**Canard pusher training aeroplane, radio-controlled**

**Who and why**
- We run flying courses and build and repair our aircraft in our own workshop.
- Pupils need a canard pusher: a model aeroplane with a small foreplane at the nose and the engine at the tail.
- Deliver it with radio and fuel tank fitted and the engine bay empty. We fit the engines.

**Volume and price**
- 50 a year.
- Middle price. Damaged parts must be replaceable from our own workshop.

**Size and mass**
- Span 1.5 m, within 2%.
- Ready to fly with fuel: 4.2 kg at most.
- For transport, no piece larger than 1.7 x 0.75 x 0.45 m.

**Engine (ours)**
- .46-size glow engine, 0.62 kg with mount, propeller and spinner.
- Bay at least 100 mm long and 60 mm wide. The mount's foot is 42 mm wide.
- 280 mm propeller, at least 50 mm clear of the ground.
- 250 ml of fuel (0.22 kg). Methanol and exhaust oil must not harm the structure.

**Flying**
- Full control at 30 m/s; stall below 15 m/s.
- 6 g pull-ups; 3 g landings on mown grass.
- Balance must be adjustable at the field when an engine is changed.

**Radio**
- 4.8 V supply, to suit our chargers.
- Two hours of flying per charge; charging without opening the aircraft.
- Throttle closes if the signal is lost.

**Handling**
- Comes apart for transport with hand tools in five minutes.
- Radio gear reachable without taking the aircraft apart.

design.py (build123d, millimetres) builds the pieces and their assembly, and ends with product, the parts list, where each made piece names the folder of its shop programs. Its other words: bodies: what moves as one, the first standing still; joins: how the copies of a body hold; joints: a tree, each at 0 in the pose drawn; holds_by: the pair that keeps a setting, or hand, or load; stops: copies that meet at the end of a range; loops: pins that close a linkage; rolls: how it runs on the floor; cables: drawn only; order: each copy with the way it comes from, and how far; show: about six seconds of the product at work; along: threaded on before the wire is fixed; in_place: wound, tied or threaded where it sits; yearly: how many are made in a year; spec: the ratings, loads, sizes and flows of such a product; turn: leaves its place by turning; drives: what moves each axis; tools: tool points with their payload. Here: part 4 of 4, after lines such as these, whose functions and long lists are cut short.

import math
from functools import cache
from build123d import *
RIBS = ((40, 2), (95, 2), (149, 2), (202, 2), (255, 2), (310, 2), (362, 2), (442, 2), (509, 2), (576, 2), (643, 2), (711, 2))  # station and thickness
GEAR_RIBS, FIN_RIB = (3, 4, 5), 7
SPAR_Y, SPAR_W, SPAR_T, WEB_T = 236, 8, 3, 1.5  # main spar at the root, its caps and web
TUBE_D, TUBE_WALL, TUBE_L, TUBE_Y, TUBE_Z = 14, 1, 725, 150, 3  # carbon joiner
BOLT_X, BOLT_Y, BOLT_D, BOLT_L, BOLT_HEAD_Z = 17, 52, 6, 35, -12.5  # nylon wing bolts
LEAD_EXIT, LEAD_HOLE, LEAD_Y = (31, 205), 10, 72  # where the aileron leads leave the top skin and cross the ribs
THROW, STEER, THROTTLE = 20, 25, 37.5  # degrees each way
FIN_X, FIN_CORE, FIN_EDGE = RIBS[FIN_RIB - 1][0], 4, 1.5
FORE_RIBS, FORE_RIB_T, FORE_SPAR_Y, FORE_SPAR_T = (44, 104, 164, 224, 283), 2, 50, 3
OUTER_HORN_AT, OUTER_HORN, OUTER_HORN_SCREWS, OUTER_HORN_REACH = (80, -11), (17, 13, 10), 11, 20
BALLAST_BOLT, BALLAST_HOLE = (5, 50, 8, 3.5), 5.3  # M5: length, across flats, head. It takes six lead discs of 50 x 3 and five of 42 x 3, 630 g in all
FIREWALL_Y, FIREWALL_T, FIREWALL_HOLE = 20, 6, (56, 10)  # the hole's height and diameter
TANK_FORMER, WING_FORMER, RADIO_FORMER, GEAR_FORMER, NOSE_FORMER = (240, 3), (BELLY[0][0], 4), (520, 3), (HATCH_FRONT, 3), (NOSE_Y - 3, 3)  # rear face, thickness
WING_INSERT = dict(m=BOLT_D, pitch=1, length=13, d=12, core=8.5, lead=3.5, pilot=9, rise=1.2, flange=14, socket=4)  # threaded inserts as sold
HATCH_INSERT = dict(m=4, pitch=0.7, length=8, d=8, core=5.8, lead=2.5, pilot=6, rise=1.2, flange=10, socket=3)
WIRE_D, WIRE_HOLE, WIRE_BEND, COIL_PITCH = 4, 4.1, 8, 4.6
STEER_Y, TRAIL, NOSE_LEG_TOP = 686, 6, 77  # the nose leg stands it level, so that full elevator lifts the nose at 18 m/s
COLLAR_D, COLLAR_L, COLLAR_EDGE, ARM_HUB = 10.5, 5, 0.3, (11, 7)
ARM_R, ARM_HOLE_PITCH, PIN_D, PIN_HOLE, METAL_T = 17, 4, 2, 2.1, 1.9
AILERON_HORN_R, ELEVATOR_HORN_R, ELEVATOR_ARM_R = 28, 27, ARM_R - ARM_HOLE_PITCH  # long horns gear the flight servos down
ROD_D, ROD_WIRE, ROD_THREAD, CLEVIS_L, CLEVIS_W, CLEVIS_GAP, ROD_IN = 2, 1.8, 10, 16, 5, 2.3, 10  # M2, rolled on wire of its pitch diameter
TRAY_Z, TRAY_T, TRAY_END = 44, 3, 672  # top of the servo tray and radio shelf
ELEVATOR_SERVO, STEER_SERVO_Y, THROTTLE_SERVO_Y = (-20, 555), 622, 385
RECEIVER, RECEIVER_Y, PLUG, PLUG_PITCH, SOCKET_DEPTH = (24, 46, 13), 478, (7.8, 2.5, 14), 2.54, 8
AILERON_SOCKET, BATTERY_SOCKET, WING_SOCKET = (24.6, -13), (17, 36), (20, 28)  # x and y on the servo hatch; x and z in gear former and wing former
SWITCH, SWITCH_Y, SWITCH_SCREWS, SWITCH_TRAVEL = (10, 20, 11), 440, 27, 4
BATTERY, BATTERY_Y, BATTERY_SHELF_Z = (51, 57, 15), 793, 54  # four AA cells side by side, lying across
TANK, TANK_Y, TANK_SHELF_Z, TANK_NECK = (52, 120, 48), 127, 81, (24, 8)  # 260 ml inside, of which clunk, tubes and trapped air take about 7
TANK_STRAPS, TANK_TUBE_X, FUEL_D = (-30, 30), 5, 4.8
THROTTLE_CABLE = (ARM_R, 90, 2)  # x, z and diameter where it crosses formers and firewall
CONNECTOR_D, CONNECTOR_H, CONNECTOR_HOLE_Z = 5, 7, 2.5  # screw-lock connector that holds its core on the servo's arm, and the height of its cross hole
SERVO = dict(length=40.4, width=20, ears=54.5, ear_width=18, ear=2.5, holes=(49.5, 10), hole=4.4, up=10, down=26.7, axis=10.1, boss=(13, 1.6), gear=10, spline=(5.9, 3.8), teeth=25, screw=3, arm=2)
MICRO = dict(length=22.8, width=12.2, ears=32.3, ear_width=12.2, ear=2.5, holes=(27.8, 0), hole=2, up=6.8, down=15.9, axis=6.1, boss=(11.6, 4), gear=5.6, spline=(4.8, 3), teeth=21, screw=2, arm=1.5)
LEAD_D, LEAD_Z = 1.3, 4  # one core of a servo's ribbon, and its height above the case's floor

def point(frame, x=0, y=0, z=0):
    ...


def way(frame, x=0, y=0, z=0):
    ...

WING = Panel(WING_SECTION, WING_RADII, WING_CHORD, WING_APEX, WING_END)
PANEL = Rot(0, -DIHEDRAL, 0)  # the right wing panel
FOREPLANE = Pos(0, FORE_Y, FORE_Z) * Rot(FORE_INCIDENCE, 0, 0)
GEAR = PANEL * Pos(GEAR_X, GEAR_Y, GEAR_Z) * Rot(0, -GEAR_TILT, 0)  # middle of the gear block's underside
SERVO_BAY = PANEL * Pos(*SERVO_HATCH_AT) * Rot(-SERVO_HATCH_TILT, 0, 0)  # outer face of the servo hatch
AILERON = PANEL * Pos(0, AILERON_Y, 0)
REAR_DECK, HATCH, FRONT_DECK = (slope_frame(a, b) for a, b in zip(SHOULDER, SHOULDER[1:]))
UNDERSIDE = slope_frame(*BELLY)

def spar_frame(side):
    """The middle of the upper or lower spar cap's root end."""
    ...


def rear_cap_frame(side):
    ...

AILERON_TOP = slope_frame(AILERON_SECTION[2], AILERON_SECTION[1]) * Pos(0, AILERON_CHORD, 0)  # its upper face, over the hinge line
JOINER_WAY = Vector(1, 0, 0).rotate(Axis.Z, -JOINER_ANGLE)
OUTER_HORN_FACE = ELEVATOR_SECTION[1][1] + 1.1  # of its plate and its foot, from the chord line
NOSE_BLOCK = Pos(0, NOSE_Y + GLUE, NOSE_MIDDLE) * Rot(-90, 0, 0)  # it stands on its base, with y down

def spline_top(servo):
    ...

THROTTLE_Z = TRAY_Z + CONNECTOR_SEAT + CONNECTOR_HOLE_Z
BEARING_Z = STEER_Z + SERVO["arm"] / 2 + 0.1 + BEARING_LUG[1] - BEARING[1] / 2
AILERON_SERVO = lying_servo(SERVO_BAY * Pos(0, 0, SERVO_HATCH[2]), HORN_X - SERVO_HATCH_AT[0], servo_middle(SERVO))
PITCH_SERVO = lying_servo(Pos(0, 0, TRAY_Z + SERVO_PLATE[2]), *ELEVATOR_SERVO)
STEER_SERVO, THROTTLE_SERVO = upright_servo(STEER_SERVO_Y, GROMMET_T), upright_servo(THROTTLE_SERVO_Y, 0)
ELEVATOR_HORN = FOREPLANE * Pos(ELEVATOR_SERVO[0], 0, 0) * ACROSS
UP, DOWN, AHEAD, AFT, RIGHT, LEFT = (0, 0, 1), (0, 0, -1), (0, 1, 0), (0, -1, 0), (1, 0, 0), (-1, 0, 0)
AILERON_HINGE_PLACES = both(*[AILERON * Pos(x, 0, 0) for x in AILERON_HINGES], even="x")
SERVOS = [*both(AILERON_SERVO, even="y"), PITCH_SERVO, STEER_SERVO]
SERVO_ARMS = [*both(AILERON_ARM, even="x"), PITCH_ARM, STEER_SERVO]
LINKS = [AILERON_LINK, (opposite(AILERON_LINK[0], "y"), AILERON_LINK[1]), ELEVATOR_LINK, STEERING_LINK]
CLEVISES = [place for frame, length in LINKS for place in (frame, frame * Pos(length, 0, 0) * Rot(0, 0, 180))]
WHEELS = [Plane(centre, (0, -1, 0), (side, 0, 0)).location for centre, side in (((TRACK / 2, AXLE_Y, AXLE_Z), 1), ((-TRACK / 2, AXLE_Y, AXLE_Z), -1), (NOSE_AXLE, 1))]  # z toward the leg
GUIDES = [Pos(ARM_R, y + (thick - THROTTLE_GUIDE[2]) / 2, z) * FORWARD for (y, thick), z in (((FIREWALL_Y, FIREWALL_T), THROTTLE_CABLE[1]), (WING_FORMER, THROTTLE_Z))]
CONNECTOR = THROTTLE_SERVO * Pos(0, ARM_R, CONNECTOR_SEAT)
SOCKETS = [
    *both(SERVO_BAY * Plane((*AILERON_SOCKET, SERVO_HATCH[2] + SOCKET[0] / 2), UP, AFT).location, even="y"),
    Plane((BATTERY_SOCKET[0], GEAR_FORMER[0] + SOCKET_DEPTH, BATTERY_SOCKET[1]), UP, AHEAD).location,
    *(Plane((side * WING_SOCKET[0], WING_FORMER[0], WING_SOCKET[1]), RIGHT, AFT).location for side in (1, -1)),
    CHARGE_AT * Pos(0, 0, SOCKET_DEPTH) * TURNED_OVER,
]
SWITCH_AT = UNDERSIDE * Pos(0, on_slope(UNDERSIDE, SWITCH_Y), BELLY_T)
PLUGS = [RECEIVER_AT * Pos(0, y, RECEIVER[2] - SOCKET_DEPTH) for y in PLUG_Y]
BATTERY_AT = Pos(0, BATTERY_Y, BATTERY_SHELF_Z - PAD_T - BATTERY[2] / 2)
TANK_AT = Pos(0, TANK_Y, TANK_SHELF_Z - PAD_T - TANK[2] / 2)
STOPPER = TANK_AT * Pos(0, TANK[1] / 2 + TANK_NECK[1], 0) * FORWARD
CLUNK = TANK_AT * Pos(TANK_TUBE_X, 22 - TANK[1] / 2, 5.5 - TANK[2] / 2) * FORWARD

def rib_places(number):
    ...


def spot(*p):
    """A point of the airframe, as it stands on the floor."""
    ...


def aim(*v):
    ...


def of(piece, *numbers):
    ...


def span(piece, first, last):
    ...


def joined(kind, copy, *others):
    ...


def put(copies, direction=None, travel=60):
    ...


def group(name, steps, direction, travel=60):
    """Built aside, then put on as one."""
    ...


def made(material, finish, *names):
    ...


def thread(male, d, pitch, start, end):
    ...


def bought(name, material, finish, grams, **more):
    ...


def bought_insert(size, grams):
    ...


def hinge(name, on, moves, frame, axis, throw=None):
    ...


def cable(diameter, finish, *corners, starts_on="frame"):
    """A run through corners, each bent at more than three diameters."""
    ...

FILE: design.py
def carried(across, corners):
    """A flat lead's sideways offset at each corner, as it follows them without a twist."""
    offsets = [across]
    for a, b, c in zip(corners, corners[1:], corners[2:]):
        before, after = (b - a).normalized(), (c - b).normalized()
        mitre = across.dot(after) / (1 + before.dot(after))
        offsets.append(across - before * mitre)
        across -= (before + after) * mitre
    return [*offsets, across]


def ribbon(first, last, *corners, cores=("brown", "red", "orange")):
    """A flat lead: minus, plus and pulses side by side. It is spread along first at its start and along last at its end, and twists on its longest run."""
    corners = [Vector(c) for c in corners]
    twist = max(range(1, len(corners)), key=lambda k: (corners[k] - corners[k - 1]).length)
    from_start, from_end = carried(Vector(first), corners), carried(Vector(last), corners[::-1])[::-1]
    sign = math.copysign(1, from_start[twist].dot(from_end[twist]))
    offsets = [across * sign for across in from_start[:twist]] + from_end[twist:]
    return [cable(LEAD_D, f"{colour} plastic", *(p + across * (LEAD_D * (k - (len(cores) - 1) / 2)) for p, across in zip(corners, offsets))) for k, colour in enumerate(cores)]


def lead_end(frame, servo=SERVO, further=0):
    return point(frame, servo["axis"] + further, 0, LEAD_Z - servo["down"])


def to_plug(number, x, y, over):
    """The last corners of a lead that rises at x, y and comes down into a plug of the receiver."""
    top = point(PLUGS[number - 1], z=PLUG[2])
    return [(x, y, top.Z + over), top + Vector(0, 0, over), top]


def aileron_leads(n, side):
    """The servo's own lead to the socket on its hatch; from there a loop that lets the hatch out, and the run to the wing's plug, with slack for lowering the wing; and from the fuselage's socket to the receiver."""
    socket, root, (x, y), rises = SOCKETS[0], SOCKETS[3], LEAD_EXIT, THROTTLE_SERVO_Y + 44
    own = [lead_end(AILERON_SERVO), lead_end(AILERON_SERVO, further=16), point(socket, z=PLUG[2] + 9), point(socket, z=PLUG[2])]
    loop = [point(socket, z=-SOCKET_DEPTH), point(socket, z=-SOCKET_DEPTH - 6), *(point(SERVO_BAY, AILERON_SOCKET[0] + out, ahead, 14) for out, ahead in ((0, 14), (0, 26), (11, 26), (11, -26)))]
    ribs = [point(PANEL, *p) for p in ((loop[-1].X, LEAD_Y - 14, 0), (FIN_X + 24, LEAD_Y - 14, 0), (FIN_X + 10, LEAD_Y, 0), (x, LEAD_Y, 0), (x, TUBE_Y - 24, -10), (x, y, -10))]
    plug = point(root, z=PLUG[2])
    slack = [Vector(x, y, 31), Vector(x, TANK_FORMER[0] + 16, 31), Vector(plug.X, TANK_FORMER[0] + 30, 96), Vector(plug.X, plug.Y - 24, 96), Vector(plug.X, plug.Y - 24, plug.Z), plug]
    across, up = way(SOCKETS[n - 1], x=1), way(SERVOS[n - 1], y=1)
    return [
        *ribbon(up, across, *(sided(p, side) for p in own)),
        *ribbon(across, RIGHT, *(sided(p, side) for p in (*loop, *ribs, *slack))),
        *ribbon(RIGHT, RIGHT, sided(point(root, z=-SOCKET_DEPTH), side), (side * plug.X, rises, plug.Z), *to_plug(n, side * plug.X, rises, 4 + 4 * n)),
    ]


def supply_leads():
    """From the battery to its plug in the gear former, from that socket to the switch, and from the switch to the receiver and to the charging socket."""
    socket, charge = SOCKETS[2], point(SOCKETS[5], z=-SOCKET_DEPTH)
    pack, into, out, off = point(BATTERY_AT, 14, -BATTERY[1] / 2), point(SWITCH_AT, 0, 6, SWITCH[2]), point(SWITCH_AT, 0, -6, SWITCH[2]), point(SWITCH_AT, 0, -SWITCH[1] / 2, 8)
    runs = (
        (RIGHT, UP, [pack, pack - Vector(0, 10, 0), point(socket, z=PLUG[2] + 10), point(socket, z=PLUG[2])]),
        (UP, RIGHT, [point(socket, z=-SOCKET_DEPTH), point(socket, z=-SOCKET_DEPTH - 8), (22, TRAY_END, 26), (22, RECEIVER_Y + 18, 16), (0, RECEIVER_Y - 10, 16), (0, into.Y, 16), into]),
        (RIGHT, RIGHT, [out, *to_plug(4, 0, out.Y, 20)]),
        (RIGHT, RIGHT, [off, off - Vector(0, 14, 0), (0, off.Y - 14, 16), (0, charge.Y, 16), charge]),
    )
    return [wire for first, last, run in runs for wire in ribbon(first, last, *run, cores=("black", "red"))]


def fuel_line(side):
    start, over, (hole_z, hole_d) = point(STOPPER, side * TANK_TUBE_X, 0, 14), TANK_SHELF_Z + 6, FIREWALL_HOLE
    x, front, rear = side * FUEL_D / 2, TANK_FORMER[0] - 15, FIREWALL_Y + 28
    return cable(FUEL_D, "clear", start, (start.X, front, start.Z), (start.X, front, over), (x, rear, over), (x, rear, hole_z), (x, FIREWALL_Y + 3, hole_z))


SIDES = ((1, "Right", 1), (2, "Left", -1))
RED, BLACK, SILVER = "#c4202c paint", "#15171c paint", "#b9bcc0 paint"
STANDARD_SERVO, MICRO_SERVO = "hobby servo standard 40 g, plastic gears, 0.4 N m", "hobby servo micro 9 g, plastic gears, 0.15 N m"
HINGE, WHEEL, SWITCH_UNIT, FUEL_TANK = "nylon hinge point 2.5 mm", "model aircraft wheel 76 mm, rubber, bore 4", "receiver slide switch 6 V 5 A, change-over, with charge lead", "model fuel tank 260 ml with stopper, tubes and clunk"
FORMERS = ["Firewall-1", "Tank former-1", "Wing former-1", "Radio former-1", "Gear former-1", "Nose former-1"]
DOUBLERS, STOPS = ("Doubler-1", "Left doubler-1"), ["Rear tank stop-1", "Front tank stop-1"]
LINK_NAMES = ("right aileron", "left aileron", "elevator", "steering")
LINKED = ("right aileron", "left aileron", "elevators", "nose leg")
RATIOS = (AILERON_HORN_R / ARM_R, AILERON_HORN_R / ARM_R, ELEVATOR_HORN_R / ELEVATOR_ARM_R, 1)  # at neutral; more toward full throw
SERVO_THROWS = (40, 40, 50, 30)
PUSHRODS = ("Aileron pushrod-1", "Aileron pushrod-2", "Elevator pushrod-1", "Steering pushrod-1")
RIB_NUMBERS, FORE_RIB_NUMBERS = range(1, len(RIBS) + 1), range(1, len(FORE_RIBS) + 1)


def sided(v, side):
    return Vector(side * v.X, v.Y, v.Z)


def aileron_hinges(n):
    return range(4 * n - 3, 4 * n + 1)


def aileron_skins(n):
    return [f"Aileron top skin-{n}", f"Aileron bottom skin-{n}"]


def elevator_hinges(n):
    return range(3 * n + 6, 3 * n + 9)


def hinge_steps(numbers, direction):
    return [put([f"Hinge fork-{k}", f"Hinge tongue-{k}"], direction, 20) for k in numbers]


def servo_steps(n, onto):
    """The arm onto the spline, grommets and eyelets into the ears, the servo onto its mount, and four screws."""
    ears, up = (4 * n - 3, 4 * n), way(SERVOS[n - 1], z=1)
    return [*group(f"servo {n}", [put(of("Servo case", n) + of("Servo output", n)), put(of("Servo arm", n), up, 8), put(of("Servo arm screw", n), up, 8), put(span("Grommet", *ears), up, 10), put(span("Eyelet", *ears), -up, 10)], onto, 50), put(span("Servo washer", *ears), up, 8), put(span("Servo screw", *ears), up, 16)]


def link_steps(n):
    """Lock nuts and clevises onto the rod, the rod over both arms, and the two pins with their clips."""
    frame, arm = LINKS[n - 1][0], way(SERVO_ARMS[n - 1], y=1)
    steps = [put([PUSHRODS[n - 1]]), *(put(of(piece, k), way(frame, x=end), 12) for piece in ("Clevis nut", "Clevis") for k, end in ((2 * n - 1, -1), (2 * n, 1)))]
    return [*group(f"{LINK_NAMES[n - 1]} link", steps, arm, 12), put(of("Clevis pin", 2 * n - 1, 2 * n), way(frame, z=1), 7), *(put(of("Clevis clip", k), way(CLEVISES[k - 1], x=-1), 4) for k in (2 * n - 1, 2 * n))]


def wheel_steps(n):
    inward = way(WHEELS[n - 1], z=-1)
    return [put(of("Axle washer", n), inward, 42), put([f"Wheel hub-{n}", f"Tyre-{n}"], inward, 45), put(of("Collar", n), inward, 15), put(of("Collar screw", n), AFT, 6)]


def panel_frame_steps(n, side):
    up, out, ahead = sided(way(PANEL, z=1), side), sided(way(PANEL, x=1), side), Vector(AHEAD)
    return [
        put([f"Rib {k}-{n}" for k in RIB_NUMBERS[:FIN_RIB]], (side, 0, 0), 380),
        put([f"Rib doubler {k}-{n}" for k in GEAR_RIBS], ahead),
        put(of("Shear web", n), up),
        put([f"Rib {k}-{n}" for k in RIB_NUMBERS[FIN_RIB:-1]], -up),
        *(put(of(cap, copy), sided(way(PANEL * frame(face), z=face), side)) for cap, frame in (("Spar cap", spar_frame), ("Rear spar cap", rear_cap_frame)) for copy, face in ((2 * n - 1, 1), (2 * n, -1))),
        put(of(f"Rib {len(RIBS)}", n), sided(way(PANEL, *WING.ruling(SPAR_Y)), side)),
        put(of("Trailing strip", n) + of("Aileron spar", n), AFT),
        put(of("Bolt block", n) + of("Dowel plate", n), up),
        put(of("Leading edge", n), ahead),
        put(of("Wing dowel", n), ahead),
        put(of("Gear block", n), sided(way(GEAR, z=-1), side)),
        put(of("Gear anchor", n), up),
        put(of("Servo rail", 2 * n - 1, 2 * n), -up),
    ]


def panel_finish_steps(n, name, side):
    up, out, under_gear, under_bay = (sided(v, side) for v in (way(PANEL, z=1), way(PANEL, x=1), way(GEAR, z=-1), way(SERVO_BAY, z=-1)))
    return [
        put(of("Wing tip", n), out),
        *group(f"{name.lower()} fin", [put(of("Fin", n)), *(put(of("Fin skin", k), way(rib_places(FIN_RIB)[n - 1], z=face), 10) for k, face in ((2 * n - 1, 1), (2 * n, -1)))], AFT, 300),
        *group(f"{name.lower()} aileron", [put([f"{name} aileron-1"]), *(put([skin], up * face, 10) for skin, face in zip(aileron_skins(n), (1, -1))), put(of("Aileron horn", n), sided(way(AILERON * AILERON_TOP, z=-1), side), 10), *hinge_steps(aileron_hinges(n), AHEAD)], AFT),
        *group(f"{name.lower()} servo hatch", [put(of("Servo hatch", n)), put(of("Servo block", 2 * n - 1, 2 * n) + of("Socket", n), -under_bay), *servo_steps(n, -under_bay), put(of("Plug", 6 + n), way(SOCKETS[n - 1], z=1), 9)], under_bay),
        put(span("Cover screw", 4 * n - 3, 4 * n), under_bay, 10),
        *link_steps(n),
        put([f"{name} main leg-1"], under_gear, 30),
        put(of("Gear strap", 2 * n - 1, 2 * n), under_gear, 10),
        put(span("Strap screw", 4 * n - 3, 4 * n), under_gear, 12),
        *wheel_steps(n),
    ]


def side_steps(n, name, side):
    inward = (-side, 0, 0)
    return [put([f"{name} side-1"]), put([DOUBLERS[n - 1]], inward), put([f"{piece}-{n}" for piece in ("Cheek", "Longeron", "Saddle filler", "Foreplane saddle", "Lock block")], inward)]


def panel_joins(n, name):
    top, inner, outer = (f"{name} {sheet} skin-1" for sheet in ("top", "inner", "outer"))
    ribs = [f"Rib {k}-{n}" for k in RIB_NUMBERS]
    caps, rear_caps = of("Spar cap", 2 * n - 1, 2 * n), of("Rear spar cap", 2 * n - 1, 2 * n)
    inboard, outboard, edge = ([f"{piece}-{n}" for piece in pieces] for pieces in (("Trailing strip", "Bolt block"), ("Aileron spar", "Wing tip"), ("Leading edge", "Fin")))
    return [
        *joined("glue", top, "Centre rib-1", *ribs, caps[0], rear_caps[0], *inboard, *outboard, *edge, "Bolt seat-1", "Top bandage-1"),
        *joined("glue", inner, "Centre rib-1", *ribs[:FIN_RIB], caps[1], rear_caps[1], *inboard, *edge, "Bolt plate-1", "Bottom bandage-1"),
        *joined("glue", outer, *ribs[FIN_RIB - 1:], caps[1], *outboard, *edge),
        *joined("glue", "Wing tube-1", *ribs[:FIN_RIB]),
        *joined("glue", f"Shear web-{n}", *caps, *ribs[:-1]),
        *(join for cap in caps for join in joined("glue", cap, *ribs)),
        *(join for cap in rear_caps for join in joined("glue", cap, *ribs[:FIN_RIB])),
        *joined("glue", f"Aileron spar-{n}", *ribs[FIN_RIB - 1:], *of("Hinge fork", *aileron_hinges(n))),
        *joined("glue", f"Leading edge-{n}", *ribs[:2], f"Wing dowel-{n}"),
        *joined("glue", ribs[0], f"Bolt block-{n}", f"Dowel plate-{n}"),
        *joined("glue", f"Dowel plate-{n}", f"Wing dowel-{n}"),
        *joined("glue", f"Gear block-{n}", f"Gear anchor-{n}", *(ribs[k - 1] for k in GEAR_RIBS)),
        *(join for k in GEAR_RIBS for join in joined("glue", f"Rib doubler {k}-{n}", ribs[k - 1], f"Gear block-{n}", f"Shear web-{n}", *caps, top, inner)),
        *joined("glue", f"Gear anchor-{n}", f"Rib doubler {GEAR_RIBS[0]}-{n}"),
        *joined("glue", ribs[FIN_RIB - 1], f"Servo rail-{2 * n - 1}"),
        *joined("glue", ribs[FIN_RIB], f"Servo rail-{2 * n}"),
        *joined("glue", ribs[-1], f"Wing tip-{n}"),
        *joined("glue", f"Servo hatch-{n}", *of("Servo block", 2 * n - 1, 2 * n), f"Socket-{n}"),
        *joined("glue", f"Fin-{n}", *of("Fin skin", 2 * n - 1, 2 * n)),
        *joined("glue", f"{name} aileron-1", *aileron_skins(n), f"Aileron horn-{n}", *of("Hinge tongue", *aileron_hinges(n))),
    ]


def foreplane_joins(n):
    ribs = [f"Foreplane rib {k}-{n}" for k in FORE_RIB_NUMBERS]
    frame = ["Foreplane centre rib-1", *ribs, "Foreplane spar-1", "Foreplane centre spar-1", f"Elevator spar-{n}", f"Foreplane leading edge-{n}"]
    return [
        *joined("glue", f"Foreplane skin A-{n}", *frame, f"Foreplane bandage-{n}"),
        *joined("glue", f"Foreplane skin B-{n}", *frame, f"Foreplane bandage-{3 - n}"),
        *joined("glue", "Foreplane spar-1", *ribs),
        *joined("glue", f"Elevator spar-{n}", ribs[0], *of("Hinge fork", *elevator_hinges(n))),
        *joined("glue", f"Foreplane tip-{n}", ribs[-1], f"Elevator spar-{n}", f"Foreplane leading edge-{n}"),
        *joined("glue", f"Elevator-{n}", "Elevator joiner-1", *of("Hinge tongue", *elevator_hinges(n))),
    ]


def side_joins(n, name):
    shelves = ["Hold-down plate-1", "Tank shelf-1", "Radio shelf-1", "Servo tray-1", "Battery shelf-1", "Hatch sill-1", "Rear hatch rail-1", "Front hatch rail-1", "Rear deck rail-1"]
    linings = [f"{piece}-{n}" for piece in ("Cheek", "Longeron", "Saddle filler", "Foreplane saddle", "Lock block")]
    under, over = ("Foreplane skin B-1", "Foreplane skin A-1") if n == 1 else ("Foreplane skin A-2", "Foreplane skin B-2")
    return [
        *joined("glue", f"{name} side-1", DOUBLERS[n - 1], "Belly-1", "Rear deck-1", under, f"{name} saddle tape-1"),
        *joined("glue", DOUBLERS[n - 1], *linings, *FORMERS, *STOPS, *shelves, "Belly-1"),
        *joined("glue", f"Saddle filler-{n}", "Hold-down plate-1"),
        *joined("glue", f"Cheek-{n}", "Firewall-1", "Bay floor-1", f"Corner block-{n}"),
        *joined("glue", f"Longeron-{n}", "Rear deck-1", "Tank former-1"),
        *joined("glue", f"Corner block-{n}", "Firewall-1"),
        *joined("glue", f"Foreplane saddle-{n}", under, "Battery shelf-1"),
        *joined("glue", f"Foreplane filler-{n}", over, "Front deck rail-1"),
    ]


FORE_UP, FORE_AHEAD = way(FOREPLANE, z=1), way(FOREPLANE, y=1)
BELLY_DOWN, HATCH_UP, DECK_UP = way(UNDERSIDE, z=-1), way(HATCH, z=1), way(FRONT_DECK, z=1)
WING_SWING = 3  # degrees through which it is swung off its dowels

product = {
    "name": "Canard pusher model aeroplane",
    "yearly": 50,
    "pieces": {
        **made("cedar", SILVER, "Right side", "Left side", "Foreplane filler", "Belly"),
        **made("plywood", SILVER, "Battery hatch"),
        **made("cedar", BLACK, "Rear deck", "Front deck", "Top hatch", "Nose block", "Wing tip", "Right aileron", "Left aileron", "Elevator"),
        **made("plywood", BLACK, "Fin", "Fin skin", "Aileron top skin", "Aileron bottom skin"),
        **made("plywood", RED, "Right top skin", "Left top skin", "Right inner skin", "Left inner skin", "Right outer skin", "Left outer skin", "Foreplane skin A", "Foreplane skin B"),
        **made("cedar", RED, "Leading edge", "Trailing strip", "Foreplane leading edge", "Foreplane tip"),
        **made("plywood", RED, "Servo hatch", "Bolt plate", "Bolt seat"),
        # Darkened by the epoxy that keeps the fuel out. It also covers the rear deck's underside over the engine, and the cut edges of sides and doublers round the bay
        **made("plywood", "teak", "Firewall", "Bay floor"),
        **made("cedar", "teak", "Cheek"),
        **made("spruce", "teak", "Corner block"),
        **made("spruce", "spruce", "Spar cap", "Rear spar cap", "Servo rail", "Foreplane spar", "Saddle filler"),
        **made("cedar", "pine", "Foreplane saddle", "Battery stop", "Longeron", "Shear web", "Aileron spar", "Bolt block", "Elevator spar", "Foreplane centre spar", "Centre rib", "Foreplane centre rib"),
        **made("cedar", "pine", *(f"Rib {k}" for k in RIB_NUMBERS if k != FIN_RIB), *(f"Foreplane rib {k}" for k in FORE_RIB_NUMBERS)),
        **made("plywood", "plywood", f"Rib {FIN_RIB}", *(f"Rib doubler {k}" for k in GEAR_RIBS), "Doubler", "Left doubler", "Tank former", "Wing former", "Radio former", "Gear former", "Nose former", "Dowel plate", "Servo block"),
        **made("plywood", "plywood", "Steering servo bearer", "Throttle servo bearer", "Servo plate", "Tray batten", "Rear tank stop", "Front tank stop", "Charge block"),
        **made("plywood", "plywood", "Nose spigot", "Hatch bridge", "Lock block", "Rear deck rail", "Front deck rail"),
        **made("plywood", "plywood", "Hold-down plate", "Tank shelf", "Radio shelf", "Servo tray", "Battery shelf", "Hatch sill", "Hatch nut plate", "Rear hatch rail", "Front hatch rail"),
        **made("beech", "beech", "Gear block", "Gear anchor"),
        **made("spring steel", "blackened steel", "Right main leg", "Left main leg", "Nose leg"),
        **made("spring steel", "steel", "Elevator joiner"),
        **made("phenolic laminate", "black plastic", "Aileron horn"),
        **made("brass C260", "brass", "Elevator horn"),
        **made("stainless steel 304", "stainless steel", "Aileron pushrod", "Elevator pushrod", "Steering pushrod"),
        **made("PETG", "#1d1b22 plastic", "Canopy"),
        **made("rubber", "black rubber", "Fuel grommet"),  # EPDM, which bears methanol
        **made("foam", "dark grey foam", "Tank pad", "Battery pad", "Receiver pad"),
        "Right saddle tape": bought("self-adhesive foam tape 6 x 1.5, right-hand strip", "foam", "dark grey foam", 0.3),
        "Left saddle tape": bought("self-adhesive foam tape 6 x 1.5, left-hand strip", "foam", "dark grey foam", 0.3),
        "Top bandage": bought("glass cloth tape 50 x 188, laid in epoxy on top", "glass fibre", RED, 3),
        "Bottom bandage": bought("glass cloth tape 50 x 188, laid in epoxy below", "glass fibre", RED, 3),
        "Foreplane bandage": bought("glass cloth tape 50 x 70, laid in epoxy", "glass fibre", RED, 1.1),
        "Wing tube": bought("carbon fibre tube 14 x 12 x 725", "carbon fibre", "black plastic", 46),
        "Wing dowel": bought("wood dowel 6 x 40, beech, plain", "beech", "beech", 0.8),
        "Collar": bought("brass wheel collar, bore 4, 10.5 x 5, tapped M3", "brass", "brass", 3, threads=[thread(False, 3, 0.5, (WIRE_HOLE / 2, 0, 0), (COLLAR_D / 2, 0, 0))]),
        "Steering arm": bought("nose gear steering arm 17 mm, bore 4, tapped M3", "brass", "brass", 5.6, threads=[thread(False, 3, 0.5, *((0, y, (ARM_HUB[1] - SERVO["arm"]) / 2) for y in (WIRE_HOLE / 2, ARM_HUB[0] / 2)))]),
        "Nose bearing": bought("nylon nose gear bearing block for 4 mm wire", "PA6", "black plastic", 7),
        "Gear strap": bought("nylon landing gear strap, holes at 13", "PA6", "white plastic", 0.3),
        "Outer horn": bought("nylon control horn 15 mm", "PA6", "grey plastic", 0.6),
        "Outer horn plate": bought("nylon back plate for a control horn, tapped M2", "PA6", "grey plastic", 0.3, threads=[thread(False, PIN_D, 0.4, *((side * OUTER_HORN_SCREWS / 2, OUTER_HORN_AT[1], OUTER_HORN_FACE - down) for down in (0, 1.5))) for side in (1, -1)]),
        "Wing bolt": bought("nylon pan head screw M6 x 35", "PA6", "white plastic", 1.6, threads=[thread(True, BOLT_D, 1, (0, 0, 0), (0, 0, -BOLT_L))]),
        "Wing insert": bought_insert(WING_INSERT, 2.3),
        "Hatch insert": bought_insert(HATCH_INSERT, 0.8),
        "Hinge fork": bought(HINGE, "PA6", "white plastic", 0.06),
        "Hinge tongue": bought(HINGE, "PA6", "white plastic", 0.07),
        "Tyre": bought(WHEEL, "rubber", "black rubber", 34),
        "Wheel hub": bought(WHEEL, "PA6", "black plastic", 10),
        "Clevis": bought("aluminium clevis M2", "aluminium", "aluminium", 0.6, threads=[thread(False, ROD_D, 0.4, (ROD_IN - 1, 0, 0), (CLEVIS_L, 0, 0))]),
        "Clevis pin": bought("headed pin 2 x 6.3, grooved for an E-clip", "stainless steel 304", "stainless steel", 0.2),
        "Cable connector": bought("screw-lock pushrod connector, pin 2, cross hole 2.1, tapped M3", "brass", "brass", 0.9, threads=[thread(False, 3, 0.5, (0, 0, CONNECTOR_HOLE_Z), (0, 0, CONNECTOR_H))]),
        "Throttle guide": bought("brass tube 3 x 2.2 x 14", "brass", "brass", 0.4),
        "Servo case": bought(STANDARD_SERVO, "pa6, glass-filled", "black plastic", 38.8),
        "Servo output": bought(STANDARD_SERVO, "brass", "brass", 1.2, threads=[thread(False, 3, 0.5, (0, 0, spline_top(SERVO)), (0, 0, spline_top(SERVO) - 4.8))]),
        "Servo arm": bought("single servo arm, 25 teeth, 17 mm, holes 2.1", "pom", "white plastic", 0.6),
        "Grommet": bought("rubber servo grommet 3.2 x 4.4", "rubber", "black rubber", 0.1),
        "Eyelet": bought("brass servo eyelet 3.2 x 4.5", "brass", "brass", 0.18),
        "Micro servo case": bought(MICRO_SERVO, "pa6, glass-filled", "blue plastic", 8.3),
        "Micro servo output": bought(MICRO_SERVO, "brass", "brass", 0.69, threads=[thread(False, 2, 0.4, (0, 0, spline_top(MICRO)), (0, 0, spline_top(MICRO) - 4))]),
        "Micro servo arm": bought("single servo arm, 21 teeth, 17 mm, holes 2.1", "pom", "white plastic", 0.4),
        "Receiver": bought("six-channel radio control receiver 2.4 GHz, 4.8 to 6 V, with built-in aerial and fail-safe", "ABS", "dark grey plastic", 15),
        "Plug": bought("servo plug, 3 pins at 2.54, keyed", "PA6", "black plastic", 0.5),
        "Socket": bought("socket for a servo plug, 3 pins at 2.54, keyed", "PA6", "black plastic", 0.7),
        "Switch case": bought(SWITCH_UNIT, "PA6", "black plastic", 6, threads=[thread(False, 2, 0.4, (0, side * SWITCH_SCREWS / 2, 0), (0, side * SWITCH_SCREWS / 2, 2.5)) for side in (1, -1)]),
        "Switch slider": bought(SWITCH_UNIT, "PA6", "black plastic", 0.5),
        "Battery": bought("receiver battery NiMH 4.8 V 2000 mAh, four AA cells, with 5 A resettable fuse", "PVC", "green plastic", 112),
        "Tank": bought(FUEL_TANK, "HDPE", "white plastic", 28),
        "Tank stopper": bought(FUEL_TANK, "silicone", "black rubber", 5),
        "Tank tube": bought(FUEL_TANK, "brass", "brass", 0.8),
        "Tank vent": bought(FUEL_TANK, "brass", "brass", 1.8),
        "Tank clunk": bought(FUEL_TANK, "brass", "brass", 5),
        "Tank strap": bought("hook-and-loop strap 12 x 250", "fabric", "black fabric", 1.5),
        "Battery strap": bought("hook-and-loop strap 12 x 200", "fabric", "black fabric", 1.2),
        "Receiver strap": bought("hook-and-loop strap 12 x 130", "fabric", "black fabric", 0.8),
        # The engine shakes everything: set screws, clevis nuts and the screws of arms and switch go in with thread locker, and the hatch screw has a nylon patch
        "Servo screw": {"bought": "TAPPING 2.2x13"},
        "Strap screw": {"bought": "TAPPING 2.2x9.5"},
        "Micro servo screw": {"bought": "TAPPING 2x10"},
        "Plate screw": {"bought": "TAPPING 2.2x9.5"},
        "Cover screw": {"bought": "TAPPING 2.2x6.5"},
        "Rear deck screw": {"bought": "TAPPING 2.2x13"},
        "Front deck screw": {"bought": "TAPPING 2.2x22"},
        "Lock screw": {"bought": "TAPPING 2.9x19", "finish": "blackened steel"},
        "Nose screw": {"bought": "WOOD 2.5x16"},
        "Outer horn screw": {"bought": "ISO7045 M2x10"},
        "Ballast bolt": {"bought": "ISO4017 M5x50"},
        "Ballast washer": {"bought": "ISO7089 M5"},
        "Ballast nut": {"bought": "ISO7040 M5"},
        "Servo arm screw": {"bought": "ISO7045 M3x5"},
        "Micro arm screw": {"bought": "ISO7045 M2x4"},
        "Switch screw": {"bought": "ISO7045 M2x4"},
        "Bearing screw": {"bought": "ISO7045 M3x12"},
        "Bearing washer": {"bought": "ISO7089 M3"},
        "Bearing nut": {"bought": "ISO10511 M3"},
        "Hatch screw": {"bought": "ISO7380 M4x30"},
        "Collar screw": {"bought": "ISO4026 M3x3"},
        "Connector screw": {"bought": "ISO4026 M3x3"},
        "Arm screw": {"bought": "ISO4026 M3x4"},
        "Axle washer": {"bought": "ISO7089 M4"},
        "Clevis nut": {"bought": "ISO4032 M2"},
        "Clevis clip": {"bought": "DIN6799 1.5"},
        "Connector clip": {"bought": "DIN6799 1.5"},
        "Servo washer": {"bought": "ISO7089 M2.5"},
    },
    "bodies": {
        "frame": ["Right side-1"],
        **{f"{name.lower()} aileron": [f"{name} aileron-1", *aileron_skins(n), f"Aileron horn-{n}", *of("Hinge tongue", *aileron_hinges(n))] for n, name, side in SIDES},
        "elevators": [*of("Elevator", 1, 2), "Elevator joiner-1", "Elevator horn-1", *of("Outer horn", 1, 2), *of("Outer horn plate", 1, 2), *span("Outer horn screw", 1, 4), *of("Hinge tongue", *elevator_hinges(1), *elevator_hinges(2))],
        "nose leg": ["Nose leg-1", "Steering arm-1", "Arm screw-1", "Axle washer-3", *of("Collar", 3, 4), *of("Collar screw", 3, 4)],
        **{f"{name} servo arm": [f"Servo output-{n}", f"Servo arm-{n}", f"Servo arm screw-{n}"] for n, name in enumerate(LINK_NAMES, 1)},
        **{f"{name} rod": [PUSHRODS[n - 1], *(copy for piece in ("Clevis", "Clevis nut", "Clevis pin", "Clevis clip") for copy in of(piece, 2 * n - 1, 2 * n))] for n, name in enumerate(LINK_NAMES, 1)},
        "throttle arm": ["Micro servo output-1", "Micro servo arm-1", "Micro arm screw-1"],
        "cable connector": ["Cable connector-1", "Connector clip-1", "Connector screw-1"],
        **{f"{name} wheel": [f"Wheel hub-{n}", f"Tyre-{n}"] for n, name in enumerate(("right", "left", "nose"), 1)},
        "switch slider": ["Switch slider-1"],
    },

    "joins": [
        *(join for n, name, side in SIDES for join in (*side_joins(n, name), *panel_joins(n, name), *foreplane_joins(n))),
        *joined("glue", "Wing tube-1", "Centre rib-1"),
        *joined("glue", "Firewall-1", "Bay floor-1", "Hold-down plate-1", "Tank shelf-1", "Rear deck-1", "Throttle guide-1", "Fuel grommet-1"),
        *joined("glue", "Wing former-1", "Throttle guide-2", *of("Socket", 4, 5)),
        *joined("glue", "Gear former-1", "Socket-3"),
        *joined("glue", "Charge block-1", "Belly-1", "Socket-6"),
        *joined("glue", "Belly-1", *FORMERS[2:5], "Rear hatch rail-1"),
        *joined("glue", "Hatch sill-1", *FORMERS[2:4], "Hatch nut plate-1"),
        *joined("glue", "Nose former-1", "Nose spigot-1"),
        *joined("glue", "Top hatch-1", "Canopy-1", "Hatch bridge-1"),
        *joined("glue", "Servo tray-1", "Radio former-1", "Steering servo bearer-1", *of("Tray batten", 1, 2)),
        *joined("glue", "Servo plate-1", *of("Servo block", 5, 6)),
        *joined("glue", "Tank shelf-1", "Tank former-1", "Tank pad-1", *STOPS),
        *joined("glue", "Battery shelf-1", "Gear former-1", "Nose former-1", "Battery pad-1", *of("Battery stop", 1, 2)),
        *joined("glue", "Radio shelf-1", "Wing former-1", "Radio former-1", "Throttle servo bearer-1", "Receiver pad-1"),
        *joined("solder", "Elevator joiner-1", "Elevator horn-1"),  # torch-brazed with silver filler, since soft solder is too weak
        *([leg, f"Axle washer-{n}", "solder"] for n, leg in enumerate(("Right main leg-1", "Left main leg-1", "Nose leg-1"), 1)),  # it keeps the wheel off the leg's bend
        # A plug is held by its three sprung contacts, and pulls out by hand
        *joined("press", "Receiver-1", *span("Plug", 1, 6)),
        *([f"Socket-{k}", f"Plug-{6 + k}", "press"] for k in range(1, len(SOCKETS))),
        # The straps close on themselves by hook and loop, and open again
        *(join for strap, held, shelf in (("Tank strap-1", "Tank-1", "Tank shelf-1"), ("Tank strap-2", "Tank-1", "Tank shelf-1"), ("Battery strap-1", "Battery-1", "Battery shelf-1"), ("Receiver strap-1", "Receiver-1", "Radio shelf-1")) for join in joined("tie", strap, held, shelf)),
    ],
    # A servo turns 90 degrees each way as sold; the ranges are the transmitter's end points
    "joints": [
        hinge("elevator", "frame", "elevators", FOREPLANE, RIGHT, THROW),
        hinge("right aileron", "frame", "right aileron", AILERON_HINGE_PLACES[1], RIGHT, THROW),
        hinge("left aileron", "frame", "left aileron", AILERON_HINGE_PLACES[5], RIGHT, THROW),
        hinge("steering", "frame", "nose leg", Pos(0, STEER_Y, BEARING_Z), UP, STEER),
        hinge("throttle", "frame", "throttle arm", THROTTLE_SERVO * Pos(0, 0, MICRO["up"]), UP, THROTTLE),
        hinge("cable connector", "throttle arm", "cable connector", CONNECTOR, UP),  # the cable keeps it in line
        *(hinge(f"{name} servo", "frame", f"{name} servo arm", servo * Pos(0, 0, SERVO["up"]), UP, throw) for name, servo, throw in zip(LINK_NAMES, SERVOS, SERVO_THROWS)),
        *(hinge(f"{name} clevis", f"{name} servo arm", f"{name} rod", frame, UP, throw + 5) for name, (frame, length), throw in zip(LINK_NAMES, LINKS, SERVO_THROWS)),
        *(hinge(f"{name} wheel", on, f"{name} wheel", Pos(wheel.position), RIGHT) for name, on, wheel in zip(("right", "left", "nose"), ("frame", "frame", "nose leg"), WHEELS)),
        {"name": "switch", "type": "slide", "on": "frame", "moves": "switch slider", "at": spot(SWITCH_AT.position), "axis": aim(way(SWITCH_AT, y=1)), "range": [0, SWITCH_TRAVEL], "holds_by": ["Switch slider-1", "Switch case-1"]},
    ],
    "stops": [{"joint": "switch", "at": end, "between": ["Switch slider-1", "Switch case-1"]} for end in (0, SWITCH_TRAVEL)],
    "loops": [{"between": [f"{name} rod", body], "at": spot(point(frame, length)), "axis": aim(way(frame, z=1))} for name, body, (frame, length) in zip(LINK_NAMES, LINKED, LINKS)],
    # A standard servo stalls at 0.4 N m on 6 V. On 4.8 V it gives 0.32 N m and 250 degrees a second, and is rated at 0.1 N m; its link gears that by RATIOS.
    # At 25 m/s and full throw the air asks 0.09 N m of an aileron and 0.12 of the elevators, and twice that at 35 m/s. At full throw the links stand at
    # 1.87 and 2.77 to 1, so even then the servos give only 0.096 and 0.087 N m
    "drives": [
        *({"joint": name, "by": [f"Servo case-{n}", f"Servo output-{n}"], "rated": round(0.1 * ratio, 3), "peak": round(0.32 * ratio, 2), "speed": round(250 / ratio), "brake": False} for n, (name, ratio) in enumerate(zip(LINK_NAMES, RATIOS), 1)),
        {"joint": "throttle", "by": ["Micro servo case-1", "Micro servo output-1"], "rated": 0.05, "peak": 0.15, "speed": 500, "brake": False},
    ],
    "tools": [{"on": "Tank-1", "at": spot(TANK_AT.position), "payload_kg": 0.22}, {"on": "Ballast bolt-1", "at": spot(point(NOSE_BLOCK, z=BALLAST_BOLT[1] / 2)), "payload_kg": 0.63}],
    "rolls": {"along": [0, 1, 0], "wheels": [[f"{name} wheel", f"Tyre-{n}"] for n, name in enumerate(("right", "left", "nose"), 1)]},
    # One rail: 4.8 V from the NiMH pack through its 5 A fuse, 0.6 A in flight and 3.9 A with every servo stalled. Plug 9, inside the battery hatch, takes it to the 5 A switch.
    # On, the switch feeds plug 4; off, it cuts the receiver and all drives, and puts the pack on socket 6 in the belly, where it is charged. Each servo has its own driver and
    # potentiometer, and takes plus, minus and pulses by a three-core ribbon: plug 3 throttle, 5 steering, 6 elevator; plugs 1 and 2 the right and left aileron, by way of
    # plugs 10 and 11 at the wing saddle, which are pulled when the wing is lowered, and plugs 7 and 8, which come out with the servo hatches. The receiver's fail-safe shuts the throttle.
    "cables": [
        *supply_leads(),
        *(core for n, name, side in SIDES for core in aileron_leads(n, side)),
        *ribbon(RIGHT, RIGHT, lead_end(THROTTLE_SERVO, MICRO), turn := lead_end(THROTTLE_SERVO, MICRO, 12), turn - Vector(12, 0, 0), (-12, THROTTLE_SERVO_Y + 38, turn.Z), *to_plug(3, -12, THROTTLE_SERVO_Y + 38, 16)),
        *ribbon(RIGHT, RIGHT, start := lead_end(STEER_SERVO), (0, RADIO_FORMER[0] + 20, start.Z), (9, RECEIVER_Y, start.Z), (9, SWITCH_Y + 2, start.Z), *to_plug(5, 9, SWITCH_Y + 2, 24)),
        *ribbon(UP, RIGHT, start := lead_end(PITCH_SERVO), (start.X, PLUGS[5].position.Y, start.Z), *to_plug(6, start.X, PLUGS[5].position.Y, 8)),
        cable(THROTTLE_CABLE[2], "white plastic", point(CONNECTOR, -CONNECTOR_D, 0, CONNECTOR_HOLE_Z), (ARM_R, WING_FORMER[0] - 16, THROTTLE_Z), (ARM_R, TANK_FORMER[0] + 20, THROTTLE_CABLE[1]), GUIDES[0].position, starts_on="cable connector"),
        fuel_line(1),
        fuel_line(-1),
        cable(FUEL_D, "clear", start := point(STOPPER, TANK_TUBE_X, 0, -14), start - Vector(0, 22, 0), point(CLUNK, z=28), point(CLUNK, z=6)),
    ],
    "order": [
        *side_steps(*SIDES[0]),
        put([*FORMERS[:4], *STOPS], LEFT, 100),
        *group("nose former", [put(["Nose spigot-1"]), put(["Nose former-1"], AFT, 10), put(["Ballast bolt-1"], AFT, 55)], LEFT, 100),
        *group("gear former", [put(["Gear former-1"]), put(["Nose bearing-1"], AFT), put(["Socket-3"], AHEAD, 20), put(span("Bearing screw", 1, 4), AFT, 15), put(span("Bearing washer", 1, 4), AHEAD, 10), put(span("Bearing nut", 1, 4), AHEAD, 10)], LEFT, 100),
        *group("hold-down plate", [put(["Hold-down plate-1"]), put(of("Wing insert", 1, 2), UP, 12)], LEFT, 100),
        put(["Bay floor-1", "Tank shelf-1", "Radio shelf-1", "Servo tray-1", "Battery shelf-1"], LEFT, 100),
        put(["Throttle servo bearer-1", "Steering servo bearer-1", *of("Tray batten", 1, 2), *of("Battery stop", 1, 2)], DOWN, 15),
        put(of("Socket", 4, 5), AFT, 20),
        put([*of("Throttle guide", 1, 2), "Fuel grommet-1"], AHEAD, 15),
        *group("left side", side_steps(*SIDES[1]), LEFT, 100),
        put(of("Corner block", 1, 2), UP, 100),
        put(["Rear hatch rail-1", "Front hatch rail-1"], BELLY_DOWN, 20),
        *group("belly", [put(["Belly-1"]), put(["Switch case-1", "Switch slider-1", "Charge block-1"], -BELLY_DOWN, 12), put(["Socket-6"], -BELLY_DOWN, 12), put(of("Switch screw", 1, 2), BELLY_DOWN, 8)], BELLY_DOWN, 30),
        put(["Steering arm-1"], AFT, 20),
        put(["Nose leg-1"], DOWN, 70),
        put(["Collar-4"], UP, 10),
        put(["Arm screw-1", "Collar screw-4"], AFT, 8),
        *wheel_steps(3),
        *servo_steps(4, UP),
        *group("servo plate", [put(["Servo plate-1"]), put(of("Servo block", 5, 6), UP), *servo_steps(3, UP)], UP, 90),
        put(span("Plate screw", 1, 4), UP, 12),
        *link_steps(4),
        {"put": ["Micro servo case-1", "Micro servo output-1"], "path": [aim(27, 0, 0), aim(0, 0, 110)]},
        put(of("Micro servo screw", 1, 2), UP, 12),
        put(["Micro servo arm-1"], UP, 8),
        put(["Micro arm screw-1", "Cable connector-1"], UP, 8),
        put(["Connector clip-1"], way(CONNECTOR, x=-1), 4),
        put(["Connector screw-1"], UP, 8),
        put(["Receiver pad-1"], UP, 90),
        put(["Receiver-1"], UP, 90),
        put(span("Plug", 1, 6)[::2], UP, 12),
        put(span("Plug", 1, 6)[1::2], UP, 12),
        put(["Tank pad-1", "Battery pad-1"], DOWN, 90),
        put(["Tank-1", "Tank stopper-1", "Tank tube-1", "Tank vent-1", "Tank clunk-1"], DOWN, 90),
        put(["Battery-1"], DOWN, 60),
        put(["Plug-9"], AHEAD, 9),
        {"put": ["Receiver strap-1", "Battery strap-1", *of("Tank strap", 1, 2)], "in_place": "tied"},
        put(["Battery hatch-1"], BELLY_DOWN, 10),
        put(span("Cover screw", 9, 12), BELLY_DOWN, 10),
        *group("foreplane", [
            put(["Foreplane spar-1"]),
            put(["Foreplane centre rib-1", *(f"Foreplane rib {k}-{n}" for k in FORE_RIB_NUMBERS for n in (1, 2))], -FORE_UP, 20),
            put(["Foreplane centre spar-1", *of("Elevator spar", 1, 2)], -FORE_AHEAD, 20),
            put(of("Foreplane leading edge", 1, 2), FORE_AHEAD, 20),
            *(put([skin], FORE_UP * side, 20) for skin, side in (("Foreplane skin B-1", -1), ("Foreplane skin A-2", -1), ("Foreplane skin A-1", 1), ("Foreplane skin B-2", 1))),
            *(put(of("Foreplane bandage", n), FORE_UP * side, 10) for n, name, side in SIDES),
            *(put(of("Foreplane tip", n), (side, 0, 0), 20) for n, name, side in SIDES),
            *group("elevators", [
                put(["Elevator joiner-1"]),
                put(["Elevator horn-1"], way(ELEVATOR_HORN, y=1), 10),
                *(put(of("Elevator", n), sided(way(FOREPLANE, *JOINER_WAY), side), 40) for n, name, side in SIDES),
                put(of("Outer horn plate", 1, 2), FORE_UP, 10),
                put(of("Outer horn", 1, 2), -FORE_UP, 10),
                put(span("Outer horn screw", 1, 4), -FORE_UP, 12),
                *hinge_steps([*elevator_hinges(1), *elevator_hinges(2)], FORE_AHEAD),
            ], -FORE_AHEAD, 20),
        ], FORE_UP, 60),
        put(of("Foreplane filler", 1, 2), FORE_UP, 50),
        *link_steps(3),
        *group("hatch sill", [put(["Hatch sill-1"]), put(["Hatch nut plate-1"], -HATCH_UP, 10), put(["Hatch insert-1"], -HATCH_UP, 10)], UP, 30),
        put(["Rear deck rail-1", "Front deck rail-1"], DECK_UP, 20),
        put(["Rear deck-1", "Front deck-1"], UP, 30),
        put([*of("Rear deck screw", 1, 2), "Front deck screw-1"], DECK_UP, 25),
        *(put([f"{piece}-1"], AHEAD, 45) for piece in ("Ballast washer", "Ballast nut")),
        put(["Nose block-1"], AHEAD, 55),
        put(["Nose screw-1"], DOWN, 20),
        put(["Right saddle tape-1", "Left saddle tape-1"], DOWN, 50),
        {"group": "wing", "steps": [
            put(["Wing tube-1"]),
            put(["Centre rib-1"], RIGHT, 380),
            *(step for n, name, side in SIDES for step in panel_frame_steps(n, side)),
            *(put([f"{name} {sheet} skin-1"], DOWN) for sheet in ("inner", "outer") for n, name, side in SIDES),
            *(put([f"{name} top skin-1"], UP) for n, name, side in SIDES),
            put(["Top bandage-1", "Bolt seat-1"], UP),
            put(["Bottom bandage-1", "Bolt plate-1"], DOWN),
            *(step for side in SIDES for step in panel_finish_steps(*side)),
        ]},
        put(of("Plug", 10, 11), AFT, 9),
        {"put": ["@wing"], "turn": {"at": spot(0, WING_FORMER[0] + WING_FORMER[1] / 2, 0), "axis": aim(RIGHT), "angle": WING_SWING}, "path": [aim(Vector(0, -12, 0).rotate(Axis.X, WING_SWING)), aim(0, 0, -260)]},
        put(of("Wing bolt", 1, 2), DOWN, 45),
        *group("hatch", [put(["Top hatch-1"]), put(["Canopy-1"], HATCH_UP, 20), put(["Hatch bridge-1"], -HATCH_UP, 20)], HATCH_UP, 30),
        *(put(of("Lock screw", n), (side, 0, 0), 22) for n, name, side in SIDES),
        put(["Hatch screw-1"], HATCH_UP, 30),
    ],
    "show": [
        {"move": {"roll": 300, "throttle": THROTTLE, "cable connector": -THROTTLE, "steering": STEER}, "seconds": 1.2},
        {"move": {"roll": 600, "steering": -STEER, "right aileron": THROW, "left aileron": -THROW}, "seconds": 1.2},
        {"move": {"roll": 900, "steering": 0, "right aileron": -THROW, "left aileron": THROW, "elevator": -THROW}, "seconds": 1.2},
        {"move": {"roll": 1300, "right aileron": 0, "left aileron": 0, "elevator": THROW}, "seconds": 1.2},
        {"move": {"roll": 1500, "elevator": 0, "throttle": -THROTTLE, "cable connector": THROTTLE}, "seconds": 1.2},
    ],
    # To fly it needs those, and about 500 g of lead discs on the ballast bolt, which go on with the engine and are counted to suit it. That puts the balance
    # at y = 336 with a full tank, a tenth of the chord ahead of the neutral point. With its engine bay empty it balances at y = 345 without lead.
    "spec": {"grams": 2120, "volts": 4.8},
}
